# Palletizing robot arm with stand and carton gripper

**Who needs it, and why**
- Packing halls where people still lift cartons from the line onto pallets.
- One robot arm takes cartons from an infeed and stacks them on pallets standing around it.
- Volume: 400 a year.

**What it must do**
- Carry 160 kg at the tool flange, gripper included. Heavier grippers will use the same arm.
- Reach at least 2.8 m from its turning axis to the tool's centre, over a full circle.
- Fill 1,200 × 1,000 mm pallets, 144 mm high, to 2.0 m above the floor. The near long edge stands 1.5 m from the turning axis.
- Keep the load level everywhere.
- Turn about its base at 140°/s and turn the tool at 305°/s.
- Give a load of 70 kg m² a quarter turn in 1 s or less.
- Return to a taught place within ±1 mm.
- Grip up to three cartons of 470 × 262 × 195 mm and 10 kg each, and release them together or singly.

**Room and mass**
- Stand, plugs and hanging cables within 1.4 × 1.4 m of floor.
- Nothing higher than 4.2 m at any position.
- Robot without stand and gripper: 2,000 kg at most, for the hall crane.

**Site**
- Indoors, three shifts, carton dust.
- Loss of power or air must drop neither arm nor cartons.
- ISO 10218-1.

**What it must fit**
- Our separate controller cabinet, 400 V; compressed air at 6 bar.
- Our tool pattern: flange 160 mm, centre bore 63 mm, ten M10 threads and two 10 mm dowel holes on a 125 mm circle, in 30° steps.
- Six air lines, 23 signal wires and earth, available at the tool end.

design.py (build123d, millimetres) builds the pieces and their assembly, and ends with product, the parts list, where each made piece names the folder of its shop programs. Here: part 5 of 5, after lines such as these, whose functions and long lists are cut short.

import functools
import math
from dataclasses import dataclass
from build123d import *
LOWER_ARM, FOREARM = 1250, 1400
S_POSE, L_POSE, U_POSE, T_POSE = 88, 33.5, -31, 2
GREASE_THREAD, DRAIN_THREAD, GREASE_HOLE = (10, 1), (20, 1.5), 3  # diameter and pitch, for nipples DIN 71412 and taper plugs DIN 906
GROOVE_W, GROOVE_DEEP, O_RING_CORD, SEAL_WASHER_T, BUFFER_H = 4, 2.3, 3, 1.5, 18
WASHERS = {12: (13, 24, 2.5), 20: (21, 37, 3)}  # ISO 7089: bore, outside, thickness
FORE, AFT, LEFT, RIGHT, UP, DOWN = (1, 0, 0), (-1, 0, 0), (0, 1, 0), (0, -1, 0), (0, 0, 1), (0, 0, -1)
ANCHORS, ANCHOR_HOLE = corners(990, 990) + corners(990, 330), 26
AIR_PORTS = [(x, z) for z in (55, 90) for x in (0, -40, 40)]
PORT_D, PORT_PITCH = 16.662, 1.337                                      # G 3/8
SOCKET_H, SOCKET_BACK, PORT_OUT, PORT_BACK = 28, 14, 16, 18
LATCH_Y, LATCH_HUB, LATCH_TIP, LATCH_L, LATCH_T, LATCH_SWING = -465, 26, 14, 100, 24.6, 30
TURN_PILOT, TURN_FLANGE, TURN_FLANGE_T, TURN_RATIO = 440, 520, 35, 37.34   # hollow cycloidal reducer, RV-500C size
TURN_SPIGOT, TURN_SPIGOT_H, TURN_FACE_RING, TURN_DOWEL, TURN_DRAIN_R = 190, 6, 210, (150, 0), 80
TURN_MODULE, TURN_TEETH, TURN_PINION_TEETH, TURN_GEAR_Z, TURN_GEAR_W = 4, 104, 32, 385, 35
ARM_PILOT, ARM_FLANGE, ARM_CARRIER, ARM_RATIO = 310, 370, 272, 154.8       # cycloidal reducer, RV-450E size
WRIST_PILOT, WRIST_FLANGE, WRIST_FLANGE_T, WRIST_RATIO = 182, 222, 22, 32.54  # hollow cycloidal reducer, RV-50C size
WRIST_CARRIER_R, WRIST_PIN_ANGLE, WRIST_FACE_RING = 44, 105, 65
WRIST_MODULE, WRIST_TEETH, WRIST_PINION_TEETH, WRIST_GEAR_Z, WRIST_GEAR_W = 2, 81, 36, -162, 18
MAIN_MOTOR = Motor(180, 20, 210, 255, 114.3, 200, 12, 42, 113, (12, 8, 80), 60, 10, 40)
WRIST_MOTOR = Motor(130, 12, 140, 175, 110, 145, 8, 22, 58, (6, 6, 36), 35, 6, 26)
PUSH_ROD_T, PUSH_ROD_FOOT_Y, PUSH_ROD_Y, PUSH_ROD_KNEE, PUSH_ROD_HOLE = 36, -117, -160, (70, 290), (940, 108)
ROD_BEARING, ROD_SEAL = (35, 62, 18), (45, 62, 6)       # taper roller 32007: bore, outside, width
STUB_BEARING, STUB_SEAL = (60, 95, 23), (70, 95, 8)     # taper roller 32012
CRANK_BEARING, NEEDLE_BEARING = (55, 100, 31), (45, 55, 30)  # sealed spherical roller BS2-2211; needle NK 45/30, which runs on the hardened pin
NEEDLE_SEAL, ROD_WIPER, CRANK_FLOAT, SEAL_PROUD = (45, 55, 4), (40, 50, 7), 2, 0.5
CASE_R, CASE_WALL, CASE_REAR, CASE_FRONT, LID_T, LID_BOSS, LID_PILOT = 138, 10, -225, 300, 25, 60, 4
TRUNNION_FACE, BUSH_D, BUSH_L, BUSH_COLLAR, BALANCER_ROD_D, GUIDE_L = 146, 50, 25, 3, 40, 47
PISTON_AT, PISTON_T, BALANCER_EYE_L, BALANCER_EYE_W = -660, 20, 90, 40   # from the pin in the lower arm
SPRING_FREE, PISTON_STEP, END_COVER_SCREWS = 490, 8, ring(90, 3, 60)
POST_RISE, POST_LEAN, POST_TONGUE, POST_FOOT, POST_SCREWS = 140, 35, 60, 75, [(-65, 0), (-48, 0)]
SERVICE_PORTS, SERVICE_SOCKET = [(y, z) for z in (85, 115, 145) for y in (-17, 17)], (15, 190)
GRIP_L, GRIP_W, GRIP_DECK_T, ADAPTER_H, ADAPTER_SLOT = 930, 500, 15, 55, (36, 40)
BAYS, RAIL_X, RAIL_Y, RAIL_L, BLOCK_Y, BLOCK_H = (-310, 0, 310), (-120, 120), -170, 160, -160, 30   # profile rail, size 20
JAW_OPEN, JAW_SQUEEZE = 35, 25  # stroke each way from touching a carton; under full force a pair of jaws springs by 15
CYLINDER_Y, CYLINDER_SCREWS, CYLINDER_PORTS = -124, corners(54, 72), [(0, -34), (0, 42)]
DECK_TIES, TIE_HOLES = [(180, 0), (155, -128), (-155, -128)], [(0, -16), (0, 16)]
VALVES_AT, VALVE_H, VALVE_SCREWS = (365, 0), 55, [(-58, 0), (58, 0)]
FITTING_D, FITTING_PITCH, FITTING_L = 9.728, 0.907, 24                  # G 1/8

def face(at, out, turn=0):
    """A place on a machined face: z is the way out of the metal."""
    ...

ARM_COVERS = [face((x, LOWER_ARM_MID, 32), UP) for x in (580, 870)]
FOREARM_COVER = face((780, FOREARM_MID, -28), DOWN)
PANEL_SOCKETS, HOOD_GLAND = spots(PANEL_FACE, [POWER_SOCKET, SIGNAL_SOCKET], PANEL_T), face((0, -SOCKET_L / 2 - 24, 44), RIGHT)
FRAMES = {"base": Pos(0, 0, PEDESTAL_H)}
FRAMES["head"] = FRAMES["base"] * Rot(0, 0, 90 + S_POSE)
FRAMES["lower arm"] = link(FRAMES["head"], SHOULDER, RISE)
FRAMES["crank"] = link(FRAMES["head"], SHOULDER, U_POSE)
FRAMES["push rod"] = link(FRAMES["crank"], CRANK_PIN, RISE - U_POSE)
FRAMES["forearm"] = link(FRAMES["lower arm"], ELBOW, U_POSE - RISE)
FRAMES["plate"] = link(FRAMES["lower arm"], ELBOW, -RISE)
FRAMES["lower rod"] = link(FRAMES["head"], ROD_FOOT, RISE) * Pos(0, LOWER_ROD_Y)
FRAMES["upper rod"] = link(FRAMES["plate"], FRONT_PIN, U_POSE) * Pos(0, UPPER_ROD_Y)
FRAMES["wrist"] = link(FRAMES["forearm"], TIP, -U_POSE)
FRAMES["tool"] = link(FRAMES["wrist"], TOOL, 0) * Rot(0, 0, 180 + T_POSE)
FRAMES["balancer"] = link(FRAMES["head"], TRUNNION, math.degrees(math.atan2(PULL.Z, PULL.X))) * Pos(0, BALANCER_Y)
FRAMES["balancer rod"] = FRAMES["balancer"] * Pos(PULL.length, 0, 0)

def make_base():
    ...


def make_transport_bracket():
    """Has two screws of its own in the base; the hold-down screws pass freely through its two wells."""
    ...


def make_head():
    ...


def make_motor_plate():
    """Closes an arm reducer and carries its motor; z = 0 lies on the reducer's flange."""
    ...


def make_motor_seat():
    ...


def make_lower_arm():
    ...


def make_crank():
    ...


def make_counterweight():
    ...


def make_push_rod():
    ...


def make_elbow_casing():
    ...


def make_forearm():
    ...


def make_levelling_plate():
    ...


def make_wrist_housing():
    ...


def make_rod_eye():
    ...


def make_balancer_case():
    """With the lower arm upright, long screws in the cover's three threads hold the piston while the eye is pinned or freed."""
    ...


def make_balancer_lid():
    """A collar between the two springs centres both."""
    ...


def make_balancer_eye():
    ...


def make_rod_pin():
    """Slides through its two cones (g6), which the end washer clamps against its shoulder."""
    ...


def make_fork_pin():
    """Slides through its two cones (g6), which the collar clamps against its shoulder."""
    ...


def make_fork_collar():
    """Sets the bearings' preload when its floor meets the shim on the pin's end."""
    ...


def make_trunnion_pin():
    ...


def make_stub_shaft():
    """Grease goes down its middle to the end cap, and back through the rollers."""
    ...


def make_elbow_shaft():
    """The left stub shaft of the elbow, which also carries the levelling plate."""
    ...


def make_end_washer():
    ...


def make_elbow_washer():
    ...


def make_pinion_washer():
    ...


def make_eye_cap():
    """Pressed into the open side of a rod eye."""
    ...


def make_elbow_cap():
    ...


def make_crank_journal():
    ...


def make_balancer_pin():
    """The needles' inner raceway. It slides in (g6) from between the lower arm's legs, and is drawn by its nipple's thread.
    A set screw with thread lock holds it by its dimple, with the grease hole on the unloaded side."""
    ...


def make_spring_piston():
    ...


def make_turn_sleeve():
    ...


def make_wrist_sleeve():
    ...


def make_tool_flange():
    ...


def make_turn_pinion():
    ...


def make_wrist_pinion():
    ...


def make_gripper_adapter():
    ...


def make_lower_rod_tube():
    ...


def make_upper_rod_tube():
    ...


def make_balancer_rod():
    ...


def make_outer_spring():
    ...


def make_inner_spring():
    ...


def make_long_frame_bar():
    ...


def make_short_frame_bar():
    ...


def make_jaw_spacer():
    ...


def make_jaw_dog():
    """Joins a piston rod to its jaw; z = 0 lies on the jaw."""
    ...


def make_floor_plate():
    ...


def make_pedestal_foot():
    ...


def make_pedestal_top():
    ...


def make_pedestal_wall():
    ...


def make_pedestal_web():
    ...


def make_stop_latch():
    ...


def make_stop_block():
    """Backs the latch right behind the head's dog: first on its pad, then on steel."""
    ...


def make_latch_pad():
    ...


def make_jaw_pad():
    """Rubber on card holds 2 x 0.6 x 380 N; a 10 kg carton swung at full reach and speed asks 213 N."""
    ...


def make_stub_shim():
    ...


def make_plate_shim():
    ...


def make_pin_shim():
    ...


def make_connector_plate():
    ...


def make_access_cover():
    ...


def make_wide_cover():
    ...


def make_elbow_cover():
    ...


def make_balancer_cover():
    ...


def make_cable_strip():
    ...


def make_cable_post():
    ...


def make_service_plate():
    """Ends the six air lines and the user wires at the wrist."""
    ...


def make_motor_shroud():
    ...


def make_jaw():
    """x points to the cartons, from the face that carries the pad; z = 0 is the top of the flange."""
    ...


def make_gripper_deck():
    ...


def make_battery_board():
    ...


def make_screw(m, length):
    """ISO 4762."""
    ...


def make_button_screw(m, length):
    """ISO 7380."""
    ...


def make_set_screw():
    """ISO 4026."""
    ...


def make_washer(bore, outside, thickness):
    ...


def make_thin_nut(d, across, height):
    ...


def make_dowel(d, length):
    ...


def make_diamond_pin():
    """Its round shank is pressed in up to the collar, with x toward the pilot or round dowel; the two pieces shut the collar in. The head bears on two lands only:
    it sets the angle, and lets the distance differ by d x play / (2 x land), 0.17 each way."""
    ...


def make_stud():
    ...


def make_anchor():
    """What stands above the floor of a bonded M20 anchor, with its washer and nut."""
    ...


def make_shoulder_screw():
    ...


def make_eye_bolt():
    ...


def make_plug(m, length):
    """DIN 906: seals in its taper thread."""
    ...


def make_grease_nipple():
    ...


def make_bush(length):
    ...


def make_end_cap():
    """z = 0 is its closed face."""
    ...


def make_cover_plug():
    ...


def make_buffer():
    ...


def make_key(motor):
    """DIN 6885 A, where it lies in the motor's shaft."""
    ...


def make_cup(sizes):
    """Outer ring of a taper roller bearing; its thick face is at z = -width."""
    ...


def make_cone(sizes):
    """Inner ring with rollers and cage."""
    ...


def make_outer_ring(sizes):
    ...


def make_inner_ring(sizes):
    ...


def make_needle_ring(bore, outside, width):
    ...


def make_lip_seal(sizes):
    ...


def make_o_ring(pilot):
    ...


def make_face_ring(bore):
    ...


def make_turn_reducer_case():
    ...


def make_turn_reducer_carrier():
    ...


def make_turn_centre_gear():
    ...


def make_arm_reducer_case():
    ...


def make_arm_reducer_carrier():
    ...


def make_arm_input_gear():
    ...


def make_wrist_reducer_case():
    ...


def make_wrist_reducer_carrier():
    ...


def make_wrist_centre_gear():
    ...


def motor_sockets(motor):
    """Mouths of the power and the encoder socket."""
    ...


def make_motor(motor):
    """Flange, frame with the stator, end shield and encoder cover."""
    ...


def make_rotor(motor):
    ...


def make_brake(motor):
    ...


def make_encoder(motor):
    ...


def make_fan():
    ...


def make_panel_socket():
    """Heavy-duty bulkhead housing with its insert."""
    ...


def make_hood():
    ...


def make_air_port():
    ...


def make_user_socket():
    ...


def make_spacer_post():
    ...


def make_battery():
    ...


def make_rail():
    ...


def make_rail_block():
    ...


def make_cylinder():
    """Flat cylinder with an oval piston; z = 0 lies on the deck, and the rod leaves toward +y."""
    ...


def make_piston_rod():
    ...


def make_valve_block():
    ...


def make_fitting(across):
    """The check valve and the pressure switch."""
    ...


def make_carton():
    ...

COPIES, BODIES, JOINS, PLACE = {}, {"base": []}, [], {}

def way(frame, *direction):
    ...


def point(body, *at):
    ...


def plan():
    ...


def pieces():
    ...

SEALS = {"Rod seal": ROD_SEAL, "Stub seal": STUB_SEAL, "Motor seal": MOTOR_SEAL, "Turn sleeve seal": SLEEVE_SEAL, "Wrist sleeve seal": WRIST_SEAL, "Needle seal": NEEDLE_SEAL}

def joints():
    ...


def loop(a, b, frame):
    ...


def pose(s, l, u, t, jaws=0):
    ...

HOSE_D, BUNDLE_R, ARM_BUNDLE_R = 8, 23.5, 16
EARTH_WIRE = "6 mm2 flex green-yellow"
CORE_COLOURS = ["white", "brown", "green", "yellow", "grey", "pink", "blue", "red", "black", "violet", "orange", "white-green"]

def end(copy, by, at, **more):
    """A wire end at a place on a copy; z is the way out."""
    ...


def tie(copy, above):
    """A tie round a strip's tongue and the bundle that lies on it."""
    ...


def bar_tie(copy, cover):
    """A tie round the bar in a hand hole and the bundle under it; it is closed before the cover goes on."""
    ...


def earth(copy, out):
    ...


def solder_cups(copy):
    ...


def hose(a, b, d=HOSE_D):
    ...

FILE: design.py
def arm_harness():
    back, insert = face((0, 0, -PORT_BACK), DOWN), face((0, 0, -SOCKET_BACK), DOWN, 90)
    ends = {name: end(socket, f"heavy-duty {pins}", insert, amps=amps) | {"on": "Connector plate-1", "drawn": socket}
            for name, socket, pins, amps in (("power", "Panel socket-1", 28, 40), ("signal", "Panel socket-2", 32, 10))}
    ends |= {"backup": {"board": "Battery board-1", "ref": "J3"}, "fan": end("Fan-1", "lead", face((-45, 75, 30), LEFT), pitch=2),
             "user in": solder_cups("User socket-2"), "user out": solder_cups("User socket-1"),
             "base earth": earth("Earth screw-1", RIGHT), "plate earth": earth("Earth screw-4", AFT)}
    wires = [["FAN+", "power.25", "fan.1", "0.5 mm2 flex 600 V red", 0.8], ["FAN-", "power.26", "fan.2", "0.5 mm2 flex 600 V blue", 0.8],
             ["PE", "power.27", "base earth.1", EARTH_WIRE], ["PE", "power.28", "plate earth.1", EARTH_WIRE]]
    cables = [{"kind": "12x0.25 robot cable", "d": 7.4, "from": "user in", "to": "user out",
               "cores": [[f"IO{n}" if n < 24 else "PE", str(n), str(n), colour, 0.2] for n, colour in enumerate(CORE_COLOURS, first)]} for first in (1, 13)]
    for k, (axis, copy) in enumerate(zip("SLUT", ("Main motor-3", "Main motor-1", "Main motor-2", "Wrist motor-1"))):
        motor, plug, amps, brake = (WRIST_MOTOR, "M17 6", 5.4, 0.4) if axis == "T" else (MAIN_MOTOR, "M40 6", 21, 1.1)
        for name, by, socket in zip(("motor", "encoder"), (plug, "M12 8"), motor_sockets(motor)):
            ends[f"{axis} {name}"] = end(copy, by, socket, keyed="each branch reaches only its own motor")
        phases = [(f"{axis}-U", "red", amps), (f"{axis}-V", "white", amps), (f"{axis}-W", "black", amps), ("PE", "green-yellow", 0)]
        cores, feed = [[net, str(6 * k + n), str(n), colour, load] for n, (net, colour, load) in enumerate(phases, 1)], {"from": "power", "to": f"{axis} motor"}
        if axis == "T":
            cables.append({"kind": "4x0.75 screened robot cable 600 V", "d": 6.9, **feed, "cores": cores})
        else:  # single cores, which bear the bending and twisting in the base
            cables += [{"kind": "1x6 screened robot cable 600 V", "d": 7, **feed, "cores": [core]} for core in cores[:3]]
            wires.append(["PE", f"power.{6 * k + 4}", f"{axis} motor.4", EARTH_WIRE])
        wires += [[f"{axis}-BRAKE{pole}", f"power.{6 * k + n}", f"{axis} motor.{n}", f"0.5 mm2 flex 600 V {colour}", brake] for n, pole, colour in ((5, "+", "brown"), (6, "-", "blue"))]
        wires += [[net, f"backup.{2 * k + n}", f"signal.{8 * k + 4 + n}", f"0.25 mm2 flex 600 V {colour}", 0.001] for n, net, colour in ((1, "BAT", "orange"), (2, "GND", "grey"))]
        nets = [f"{axis}-{net}" for net in ("5V", "0V", "DATA+", "DATA-")] + ["BAT", "GND", f"{axis}-DRAIN"]
        cables.append({"kind": "7x0.25 screened robot cable", "d": 6.4, "from": "signal", "to": f"{axis} encoder",
                       "cores": [[net, str(8 * k + n), str(n), CORE_COLOURS[n], 0.15] for n, net in enumerate(nets, 1)]})
    for k in range(1, len(AIR_PORTS) + 1):
        ends |= {f"air in {k}": end(f"Air port-{k + len(SERVICE_PORTS)}", "fitting", back), f"air out {k}": end(f"Air port-{k}", "fitting", back)}
        cables.append(hose(f"air in {k}", f"air out {k}"))
    post = PLACE["Cable post-1"] * Pos(0, 0, POST_RISE) * Rot(0, -POST_LEAN, 0) * Pos(BUNDLE_R, 0, POST_TONGUE / 2)
    holds = {"base": tie("Cable strip-1", BUNDLE_R), "post": {"tie": "Cable post-1", "at": list(post.position), "along": way(post, *UP)}, "wrist": tie("Cable strip-2", ARM_BUNDLE_R),
             "arm foot": bar_tie("Lower arm-1", ARM_COVERS[0]), "arm top": bar_tie("Lower arm-1", ARM_COVERS[1]), "forearm": bar_tie("Forearm-1", FOREARM_COVER)}
    for name, at, along in (("left", (160, 330, 600), LEFT), ("right", (160, -340, 600), RIGHT), ("shroud", (-30, -590, 570), UP)):
        holds[name] = {"at": point("head", *at), "along": way(FRAMES["head"], *along)}
    base, head, arm, fore = (functools.partial(point, body) for body in ("base", "head", "lower arm", "forearm"))
    runs = [*({"via": [name, 300, base(x, -360, 60), "base"], "cover": "ties"} for name, x in (("power", -35), ("signal", 55))),
            {"via": ["backup", 165, "signal"], "cover": "sleeve"}, ["power", 360, "base earth"], ["power", 120, "plate earth"],
            ["user in", 315, base(70, -425, 130), "base"],
            *([f"air in {k}", 270 + z, base(x, -455 + (z - 55) * 0.8, 165), base(x / 2, -370, 90), "base"] for k, (x, z) in enumerate(AIR_PORTS, 1)),
            {"via": ["base", 860, base(15, -130, 45), base(20, -25, 55), base(5, 25, 170), base(0, 0, 450), "post"], "cover": "braid"},
            {"via": ["post", 410, head(165, 60, 660), head(165, 200, 610), "left"], "cover": "braid"},
            {"via": ["post", 395, head(165, -90, 660), head(165, -230, 610), "right"], "cover": "braid"},
            {"via": ["right", 470, head(130, -490, 535), head(45, -575, 480), "shroud"], "cover": "braid"},
            {"via": ["post", 1010, arm(0, -30, 0), arm(280, -30, -60), "arm foot"], "cover": "braid"},
            {"via": ["arm foot", 295, "arm top"], "cover": "braid"},
            {"via": ["arm top", 1385, arm(1120, -30, -20), fore(60, -30, 30), fore(290, -30, 74), "forearm"], "cover": "braid"},
            {"via": ["forearm", 810, fore(1250, -30, 0), fore(1400, -25, -10), "wrist"], "cover": "braid"},
            *({"via": list(via), "cover": "sleeve"} for via in (
                ("left", 275, "L motor"), ("left", 315, "L encoder"), ("right", 315, "U motor"), ("right", 360, "U encoder"), ("shroud", 190, "S motor"),
                ("shroud", 295, "S encoder"), ("shroud", 290, "fan"), ("wrist", 410, "T motor"), ("wrist", 400, "T encoder"))),
            ["wrist", 260, "user out"], *(["wrist", 165 + 0.4 * z, f"air out {k}"] for k, (_, z) in enumerate(SERVICE_PORTS, 1))]
    return {"name": "Arm", "after": "Eye cap-4", "ends": ends, "holds": holds, "runs": runs, "wires": wires, "cables": cables}


def gripper_harnesses():
    front, wrist, tool = face((0, 0, PORT_OUT), UP), functools.partial(point, "wrist"), functools.partial(point, "tool")
    tip = Pos(0, 0, FITTING_L)
    ties = [{"tie": "Gripper deck-1", "at": tool(x, y, 7 - ADAPTER_H), "along": way(FRAMES["tool"], *FORE)} for x, y in DECK_TIES]
    feed = {"name": "Gripper", "holds": {"strip": tie("Cable strip-3", 6), "deck": ties[0]},
            "ends": {"air": end("Air port-5", "fitting", front), "io": end("User socket-1", "push-pull 24", front, exit=UP), "inlet": end("Check valve-1", "fitting", tip),
                     "coils": end("Valve block-1", "M8 4", face((-48, 22, 22), AFT)), "switch": end("Pressure switch-1", "M8 3", tip)},
            # Hose and cables hang down the hollow axis and lie in a slack loop on the deck, which shares the twist.
            "runs": [["air", 310, wrist(385, 0, 110), wrist(310, 0, 205), "strip"], ["io", 225, wrist(310, 20, 205), "strip"],
                     {"via": ["strip", 1220, tool(0, 0, 180), tool(0, 0, 20), tool(70, 0, -38), tool(170, 10, -20), tool(230, 85, -5), tool(160, 155, -5), tool(88, 80, -25), "deck"],
                      "cover": "blue braid"},
                     ["deck", 120, "inlet"], ["deck", 115, "coils"], ["deck", 235, "switch"]],
            "cables": [hose("air", "inlet", 6),
                       {"kind": "4x0.25 robot cable", "d": 4.7, "from": "io", "to": "coils", "cores": [[f"IO{n}", str(n), str(n), CORE_COLOURS[n - 1], 0.15] for n in range(1, 5)]},
                       {"kind": "2x0.25 robot cable", "d": 4, "from": "io", "to": "switch", "cores": [[f"IO{4 + n}", str(4 + n), str(n), CORE_COLOURS[n], 0.01] for n in (1, 2)]}]}
    far = {"name": "Far jaws", "after": "Valve block-1", "ends": {}, "holds": {"near": ties[1], "far": ties[2]}, "runs": [["near", 312, "far"]], "cables": []}
    looms = [feed, far]
    for k in range(len(BAYS)):
        for j, (_, y) in enumerate(CYLINDER_PORTS):
            valve, cylinder = (f"{unit} {k + 1}{'AB'[j]}" for unit in ("valve", "cylinder"))
            ends = {valve: end("Valve block-1", "fitting", face((30 * (k - 1), 22 - 44 * j, VALVE_H), UP)), cylinder: end(f"Cylinder-{k + 1}", "fitting", face((0, y, 0), DOWN))}
            if k < 2:
                far["ends"] |= ends
                far["runs"] += [[valve, ((290, 255), (315, 400))[k][j], "near"], [("far", "near")[k], 185, cylinder]]
                far["cables"].append(hose(valve, cylinder, 6))
            else:
                looms.append({"name": f"Near jaw {'AB'[j]}", "after": "Valve block-1", "ends": ends, "runs": [[valve, 310 - 20 * j, cylinder]], "cables": [hose(valve, cylinder, 6)]})
    return looms


def supply_harnesses():
    """The cables and the hose from the controller's cabinet, which hang down the pedestal and go on along the floor."""
    looms, front = [], face((0, 0, PORT_OUT), UP)
    for name, y, length, cover, start, cable in (
            ("Power cable", -575, 1240, "conduit 36", end("Hood-1", "heavy-duty 28", HOOD_GLAND, amps=40) | {"on": "Panel socket-1", "drawn": "Hood-1"},
             {"kind": "screened robot power cable 600 V", "d": 30, "amps": 21}),
            ("Encoder cable", -620, 1315, "conduit 36", end("Hood-2", "heavy-duty 32", HOOD_GLAND, amps=10) | {"on": "Panel socket-2", "drawn": "Hood-2"},
             {"kind": "screened encoder cable", "d": 20, "amps": 0.15}),
            ("User cable", -652, 1480, None, end("User socket-2", "push-pull 24", front), {"kind": "I/O cable", "d": 12, "amps": 0.2}),
            ("Air supply", -668, 1430, None, end("Air port-11", "fitting", front), hose("robot", "cabinet"))):
        x = start["at"][0] - 70 * (name == "Air supply")
        via = ["robot", length, [x, y, 640], [x - 40, y, 330], [x - 110, y, 110], [-330, y, 25], "cabinet"]
        looms.append({"name": name, "ends": {"robot": start, "cabinet": {"by": "open", "at": [-600, y, 24], "out": list(FORE)}},
                      "runs": [{"via": via, "cover": cover} if cover else via], "cables": [cable | {"from": "robot", "to": "cabinet"}]})
    return looms


def harnesses():
    battery = {"name": "Battery", "after": "Screw M3x8-10", "runs": [["cell", 70, "board"]],
               "ends": {"cell": end("Battery-1", "lead", face((0, 18, 19), UP), pitch=2), "board": {"board": "Battery board-1", "ref": "J1"}},
               "wires": [["CELL1", "cell.1", "board.1", "AWG24 red", 0.001], ["GND", "cell.2", "board.2", "AWG24 black", 0.001]]}
    bond = {"name": "Pedestal earth", "ends": {"base": earth("Earth screw-2", DOWN), "pedestal": earth("Earth screw-3", AFT)},
            "runs": [["base", 115, "pedestal"]], "wires": [["PE", "base.1", "pedestal.1", EARTH_WIRE]]}
    return [arm_harness(), battery, bond, *gripper_harnesses(), *supply_harnesses()]


def placed(name, shape):
    return [at * shape for at in COPIES[name]]


if __name__ == "__main__":
    order = plan()
    assembly = Compound(children=[
        *placed("Floor plate", make_floor_plate()),  # Floor plate
        *placed("Anchor", make_anchor()),  # Anchor
        *placed("Pedestal foot", make_pedestal_foot()),  # Pedestal foot
        *placed("Pedestal top", make_pedestal_top()),  # Pedestal top
        *placed("Pedestal web", make_pedestal_web()),  # Pedestal web
        *placed("Pedestal wall", make_pedestal_wall()),  # Pedestal wall
        *placed("Head", make_head()),  # Head
        *placed("Base", make_base()),  # Base
        *placed("Turn reducer case", make_turn_reducer_case()),  # Turn reducer case
        *placed("Turn reducer carrier", make_turn_reducer_carrier()),  # Turn reducer carrier
        *placed("Turn centre gear", make_turn_centre_gear()),  # Turn centre gear
        *placed("Turn O-ring", make_o_ring(TURN_PILOT)),  # Turn O-ring
        *placed("Turn face ring", make_face_ring(TURN_FACE_RING)),  # Turn face ring
        *placed("Turn sleeve", make_turn_sleeve()),  # Turn sleeve
        *placed("Stop latch", make_stop_latch()),  # Stop latch
        *placed("Stop block", make_stop_block()),  # Stop block
        *placed("Latch pad", make_latch_pad()),  # Latch pad
        *placed("Shoulder screw", make_shoulder_screw()),  # Shoulder screw
        *placed("Cable strip", make_cable_strip()),  # Cable strip
        *placed("Transport bracket", make_transport_bracket()),  # Transport bracket
        *placed("Turn sleeve seal", make_lip_seal(SEALS["Turn sleeve seal"])),  # Turn sleeve seal
        *placed("Cable post", make_cable_post()),  # Cable post
        *placed("Grease plug", make_plug(GREASE_THREAD[0], 8)),  # Grease plug
        *placed("Drain plug", make_plug(DRAIN_THREAD[0], 10)),  # Drain plug
        *placed("Grease nipple", make_grease_nipple()),  # Grease nipple
        *placed("Buffer", make_buffer()),  # Buffer
        *placed("Balancer case", make_balancer_case()),  # Balancer case
        *placed("Balancer lid", make_balancer_lid()),  # Balancer lid
        *placed("Bush", make_bush(BUSH_L)),  # Bush
        *placed("Guide bush", make_bush(GUIDE_L)),  # Guide bush
        *placed("Rod wiper", make_lip_seal(ROD_WIPER)),  # Rod wiper
        *placed("Spring piston", make_spring_piston()),  # Spring piston
        *placed("Balancer rod", make_balancer_rod()),  # Balancer rod
        *placed("Inner spring", make_inner_spring()),  # Inner spring
        *placed("Outer spring", make_outer_spring()),  # Outer spring
        *placed("Balancer eye", make_balancer_eye()),  # Balancer eye
        *placed("Needle bearing outer", make_needle_ring(NEEDLE_BEARING[0] + 0.04, *NEEDLE_BEARING[1:])),  # Needle bearing outer
        *placed("Needle seal", make_lip_seal(NEEDLE_SEAL)),  # Needle seal
        *placed("Stud", make_stud()),  # Stud
        *placed("Balancer cover", make_balancer_cover()),  # Balancer cover
        *placed("Cover plug", make_cover_plug()),  # Cover plug
        *placed("Trunnion pin", make_trunnion_pin()),  # Trunnion pin
        *placed("Eye bolt", make_eye_bolt()),  # Eye bolt
        *placed("Lower arm", make_lower_arm()),  # Lower arm
        *placed("Crank", make_crank()),  # Crank
        *placed("Crank journal", make_crank_journal()),  # Crank journal
        *placed("Crank bearing outer", make_outer_ring(CRANK_BEARING)),  # Crank bearing outer
        *placed("Crank bearing inner", make_inner_ring(CRANK_BEARING)),  # Crank bearing inner
        *placed("Balancer pin", make_balancer_pin()),  # Balancer pin
        *placed("Set screw", make_set_screw()),  # Set screw
        *placed("Arm reducer case", make_arm_reducer_case()),  # Arm reducer case
        *placed("Arm reducer carrier", make_arm_reducer_carrier()),  # Arm reducer carrier
        *placed("Arm input gear", make_arm_input_gear()),  # Arm input gear
        *placed("Arm O-ring", make_o_ring(ARM_PILOT)),  # Arm O-ring
        *placed("Motor plate", make_motor_plate()),  # Motor plate
        *placed("Motor seal", make_lip_seal(SEALS["Motor seal"])),  # Motor seal
        *placed("Main motor", make_motor(MAIN_MOTOR)),  # Main motor
        *placed("Main brake", make_brake(MAIN_MOTOR)),  # Main brake
        *placed("Main encoder", make_encoder(MAIN_MOTOR)),  # Main encoder
        *placed("Main rotor", make_rotor(MAIN_MOTOR)),  # Main rotor
        *placed("Main key", make_key(MAIN_MOTOR)),  # Main key
        *placed("Motor seat", make_motor_seat()),  # Motor seat
        *placed("Turn pinion", make_turn_pinion()),  # Turn pinion
        *placed("End washer", make_end_washer()),  # End washer
        *placed("Motor shroud", make_motor_shroud()),  # Motor shroud
        *placed("Fan", make_fan()),  # Fan
        *placed("Elbow casing", make_elbow_casing()),  # Elbow casing
        *placed("Forearm", make_forearm()),  # Forearm
        *placed("Stub bearing cup", make_cup(STUB_BEARING)),  # Stub bearing cup
        *placed("Stub bearing cone", make_cone(STUB_BEARING)),  # Stub bearing cone
        *placed("Stub seal", make_lip_seal(SEALS["Stub seal"])),  # Stub seal
        *placed("End cap", make_end_cap()),  # End cap
        *placed("Stub shim", make_stub_shim()),  # Stub shim
        *placed("Plate shim", make_plate_shim()),  # Plate shim
        *placed("Levelling plate", make_levelling_plate()),  # Levelling plate
        *placed("Stub shaft", make_stub_shaft()),  # Stub shaft
        *placed("Elbow shaft", make_elbow_shaft()),  # Elbow shaft
        *placed("Elbow washer", make_elbow_washer()),  # Elbow washer
        *placed("Elbow cap", make_elbow_cap()),  # Elbow cap
        *placed("Wrist housing", make_wrist_housing()),  # Wrist housing
        *placed("Tool flange", make_tool_flange()),  # Tool flange
        *placed("Wrist reducer case", make_wrist_reducer_case()),  # Wrist reducer case
        *placed("Wrist reducer carrier", make_wrist_reducer_carrier()),  # Wrist reducer carrier
        *placed("Wrist centre gear", make_wrist_centre_gear()),  # Wrist centre gear
        *placed("Wrist O-ring", make_o_ring(WRIST_PILOT)),  # Wrist O-ring
        *placed("Wrist face ring", make_face_ring(WRIST_FACE_RING)),  # Wrist face ring
        *placed("Wrist sleeve", make_wrist_sleeve()),  # Wrist sleeve
        *placed("Wrist sleeve seal", make_lip_seal(SEALS["Wrist sleeve seal"])),  # Wrist sleeve seal
        *placed("Wrist motor", make_motor(WRIST_MOTOR)),  # Wrist motor
        *placed("Wrist brake", make_brake(WRIST_MOTOR)),  # Wrist brake
        *placed("Wrist encoder", make_encoder(WRIST_MOTOR)),  # Wrist encoder
        *placed("Wrist rotor", make_rotor(WRIST_MOTOR)),  # Wrist rotor
        *placed("Wrist key", make_key(WRIST_MOTOR)),  # Wrist key
        *placed("Wrist pinion", make_wrist_pinion()),  # Wrist pinion
        *placed("Pinion washer", make_pinion_washer()),  # Pinion washer
        *placed("Push rod", make_push_rod()),  # Push rod
        *placed("Fork pin", make_fork_pin()),  # Fork pin
        *placed("Rod bearing cup", make_cup(ROD_BEARING)),  # Rod bearing cup
        *placed("Rod bearing cone", make_cone(ROD_BEARING)),  # Rod bearing cone
        *placed("Rod seal", make_lip_seal(SEALS["Rod seal"])),  # Rod seal
        *placed("Fork collar", make_fork_collar()),  # Fork collar
        *placed("Pin shim", make_pin_shim()),  # Pin shim
        *placed("Counterweight", make_counterweight()),  # Counterweight
        *placed("Lower rod tube", make_lower_rod_tube()),  # Lower rod tube
        *placed("Rod eye", make_rod_eye()),  # Rod eye
        *placed("Rod pin", make_rod_pin()),  # Rod pin
        *placed("Eye cap", make_eye_cap()),  # Eye cap
        *placed("Upper rod tube", make_upper_rod_tube()),  # Upper rod tube
        *placed("Service plate", make_service_plate()),  # Service plate
        *placed("Air port", make_air_port()),  # Air port
        *placed("Port nut", make_thin_nut(PORT_D, 22, 6)),  # Port nut
        *placed("User socket", make_user_socket()),  # User socket
        *placed("Socket nut", make_thin_nut(20, 30, 10)),  # Socket nut
        *placed("Access cover", make_access_cover()),  # Access cover
        *placed("Wide cover", make_wide_cover()),  # Wide cover
        *placed("Elbow cover", make_elbow_cover()),  # Elbow cover
        *placed("Connector plate", make_connector_plate()),  # Connector plate
        *placed("Panel socket", make_panel_socket()),  # Panel socket
        *placed("Spacer post", make_spacer_post()),  # Spacer post
        *placed("Battery", make_battery()),  # Battery
        *placed("Battery board", make_battery_board()),  # Battery board
        *placed("Hood", make_hood()),  # Hood
        *placed("Gripper deck", make_gripper_deck()),  # Gripper deck
        *placed("Long frame bar", make_long_frame_bar()),  # Long frame bar
        *placed("Short frame bar", make_short_frame_bar()),  # Short frame bar
        *placed("Rail", make_rail()),  # Rail
        *placed("Rail block", make_rail_block()),  # Rail block
        *placed("Cylinder", make_cylinder()),  # Cylinder
        *placed("Piston rod", make_piston_rod()),  # Piston rod
        *placed("Jaw dog", make_jaw_dog()),  # Jaw dog
        *placed("Jaw", make_jaw()),  # Jaw
        *placed("Jaw pad", make_jaw_pad()),  # Jaw pad
        *placed("Jaw spacer", make_jaw_spacer()),  # Jaw spacer
        *placed("Valve block", make_valve_block()),  # Valve block
        *placed("Check valve", make_fitting(14)),  # Check valve
        *placed("Pressure switch", make_fitting(17)),  # Pressure switch
        *placed("Gripper adapter", make_gripper_adapter()),  # Gripper adapter
        *placed("Carton", make_carton()),  # Carton
        *placed("Button screw M6x12", make_button_screw(6, 12)),  # Button screw M6x12
        *placed("Button screw M10x20", make_button_screw(10, 20)),  # Button screw M10x20
        *placed("Diamond pin 10x16", make_diamond_pin()),  # Diamond pin 10x16
        *placed("Dowel 10x30", make_dowel(10, 30)),  # Dowel 10x30
        *placed("Dowel 12x50", make_dowel(12, 50)),  # Dowel 12x50
        *placed("Dowel 20x50", make_dowel(20, 50)),  # Dowel 20x50
        *placed("Washer M12", make_washer(*WASHERS[12])),  # Washer M12
        *placed("Washer M20", make_washer(*WASHERS[20])),  # Washer M20
        *placed("Seal washer M10", make_washer(10.1, 16, SEAL_WASHER_T)),  # Seal washer M10
        *placed("Seal washer M16", make_washer(16.1, 24, SEAL_WASHER_T)),  # Seal washer M16
        *placed("Earth screw", make_screw(6, 10)),  # Earth screw
        *placed("Screw M3x8", make_screw(3, 8)),  # Screw M3x8
        *placed("Screw M4x10", make_screw(4, 10)),  # Screw M4x10
        *placed("Screw M5x12", make_screw(5, 12)),  # Screw M5x12
        *placed("Screw M5x20", make_screw(5, 20)),  # Screw M5x20
        *placed("Screw M5x50", make_screw(5, 50)),  # Screw M5x50
        *placed("Screw M6x12", make_screw(6, 12)),  # Screw M6x12
        *placed("Thread lock screw M6x12", make_screw(6, 12)),  # Thread lock screw M6x12
        *placed("Screw M6x16", make_screw(6, 16)),  # Screw M6x16
        *placed("Screw M6x20", make_screw(6, 20)),  # Screw M6x20
        *placed("Screw M6x25", make_screw(6, 25)),  # Screw M6x25
        *placed("Screw M8x25", make_screw(8, 25)),  # Screw M8x25
        *placed("Screw M8x30", make_screw(8, 30)),  # Screw M8x30
        *placed("Screw M10x30", make_screw(10, 30)),  # Screw M10x30
        *placed("Screw M10x40", make_screw(10, 40)),  # Screw M10x40
        *placed("Screw M10x45", make_screw(10, 45)),  # Screw M10x45
        *placed("Screw M10x50", make_screw(10, 50)),  # Screw M10x50
        *placed("Screw M10x90", make_screw(10, 90)),  # Screw M10x90
        *placed("Screw M12x35", make_screw(12, 35)),  # Screw M12x35
        *placed("Screw M12x40", make_screw(12, 40)),  # Screw M12x40
        *placed("Screw M12x45", make_screw(12, 45)),  # Screw M12x45
        *placed("Screw M12x55", make_screw(12, 55)),  # Screw M12x55
        *placed("Screw M12x80", make_screw(12, 80)),  # Screw M12x80
        *placed("Screw M16x50", make_screw(16, 50)),  # Screw M16x50
        *placed("Screw M16x60", make_screw(16, 60)),  # Screw M16x60
        *placed("Screw M16x65", make_screw(16, 65)),  # Screw M16x65
        *placed("Screw M16x80", make_screw(16, 80)),  # Screw M16x80
        *placed("Screw M16x110", make_screw(16, 110)),  # Screw M16x110
        *placed("Screw M20x45", make_screw(20, 45)),  # Screw M20x45
        *placed("Screw M20x55", make_screw(20, 55)),  # Screw M20x55
        *placed("Screw M20x70", make_screw(20, 70)),  # Screw M20x70
    ])

    product = {
        "name": "Four-axis palletizing robot, 160 kg",
        "yearly": 400,
        "pieces": pieces(),
        "bodies": BODIES,
        "joins": JOINS,
        "joints": joints(),
        "stops": [{"joint": "latch", "at": LATCH_SWING, "between": ["Stop latch-1", "Latch pad-1"]},
                  {"joint": "latch", "at": -LATCH_SWING, "between": ["Stop latch-1", "Latch pad-2"]}],
        "loops": [loop("push rod", "forearm", FRAMES["push rod"] * Pos(LOWER_ARM, PUSH_ROD_Y)), loop("lower rod", "plate", FRAMES["lower rod"] * Pos(LOWER_ARM, 0)),
                  loop("upper rod", "wrist", FRAMES["upper rod"] * Pos(FOREARM, 0)), loop("balancer rod", "lower arm", FRAMES["balancer rod"])],
        "couples": [
            {"follows": "turn gear", "drive": "turn", "ratio": -TURN_RATIO, "between": ["Turn centre gear-1", "Turn reducer carrier-1"], "unit": True},
            {"follows": "turn rotor", "drive": "turn gear", "ratio": -TURN_TEETH / TURN_PINION_TEETH, "between": ["Turn pinion-1", "Turn centre gear-1"]},
            {"follows": "shoulder rotor", "drive": "shoulder", "ratio": ARM_RATIO, "between": ["Arm input gear-1", "Arm reducer carrier-1"], "unit": True},
            {"follows": "elbow rotor", "drive": "elbow", "ratio": ARM_RATIO, "between": ["Arm input gear-2", "Arm reducer carrier-2"], "unit": True},
            {"follows": "wrist gear", "drive": "flange", "ratio": WRIST_RATIO, "between": ["Wrist centre gear-1", "Wrist reducer carrier-1"], "unit": True},
            {"follows": "wrist rotor", "drive": "wrist gear", "ratio": -WRIST_TEETH / WRIST_PINION_TEETH, "between": ["Wrist pinion-1", "Wrist centre gear-1"]}],
        # Motor torque x ratio x 0.8: the large motors give 35 and 88 N m, the wrist motor 8.3 and 23; its reducer bears 1225.
        # At top speed S, L, U and T motors turn 2830, 3510, 3510 and 3720 rpm against 285, 354, 354 and 346 V; above 1500 rpm their lasting torque falls.
        "drives": [
            {"joint": "turn", "by": ["Main motor-3", "Main rotor-3"], "rated": 3400, "peak": 8500, "speed": 140, "brake": True},
            {"joint": "shoulder", "by": ["Main motor-1", "Main rotor-1"], "rated": 4330, "peak": 10900, "speed": 136, "brake": True},
            {"joint": "elbow", "by": ["Main motor-2", "Main rotor-2"], "rated": 4330, "peak": 10900, "speed": 136, "brake": True},
            {"joint": "flange", "by": ["Wrist motor-1", "Wrist rotor-1"], "rated": 480, "peak": 1220, "speed": 305, "brake": True},
            *({"joint": f"jaw {k}", "by": [f"Cylinder-{k}", f"Piston rod-{k}"], "rated": 380, "peak": 380, "speed": 200} for k in (1, 2, 3))],
        "tools": [{"on": "Tool flange-1", "at": point("tool", 0, 0, 0), "payload_kg": 160}],
        "springs": [{"copy": name, "from": ["balancer rod", point("balancer rod", PISTON_AT + step, 0, 0)], "to": ["balancer", point("balancer", CASE_FRONT - LID_PILOT, 0, 0)]}
                    for name, step in (("Outer spring-1", 0), ("Inner spring-1", PISTON_STEP))],
        "harnesses": harnesses(),
        "order": order,
        "show": [{"move": pose(S_POSE, 38, -41, T_POSE), "seconds": 0.7}, {"move": pose(S_POSE, 38, -41, T_POSE, JAW_OPEN), "seconds": 0.3},
                 {"move": pose(S_POSE - 10, 10, -5, 10, JAW_OPEN), "seconds": 0.8}, {"move": pose(-20, 5, -15, -70, JAW_OPEN), "seconds": 1.1},
                 {"move": pose(-20, 32, -55, -70, JAW_OPEN), "seconds": 0.8}, {"move": pose(-20, 32, -55, -70), "seconds": 0.3},
                 {"move": pose(-10, 5, -10, -60), "seconds": 0.8}, {"move": pose(S_POSE, 25, -15, T_POSE), "seconds": 1.1},
                 {"move": pose(S_POSE, L_POSE, U_POSE, T_POSE), "seconds": 0.5}],
        "carries": [{"on": ["Tool flange-1"], "newtons": 1570}],
        "stands": False,
        "mounted": ["Floor plate-1", *(f"Anchor-{k + 1}" for k in range(len(ANCHORS)))],
        "tolerances": {"together": [["Base", "Stop block"], ["Elbow casing", "Forearm"]]},  # pairs of round dowels, whose holes are reamed through both pieces
        "spec": {"grams": 1700000 + 700000 + 65000, "volts": 400},
    }
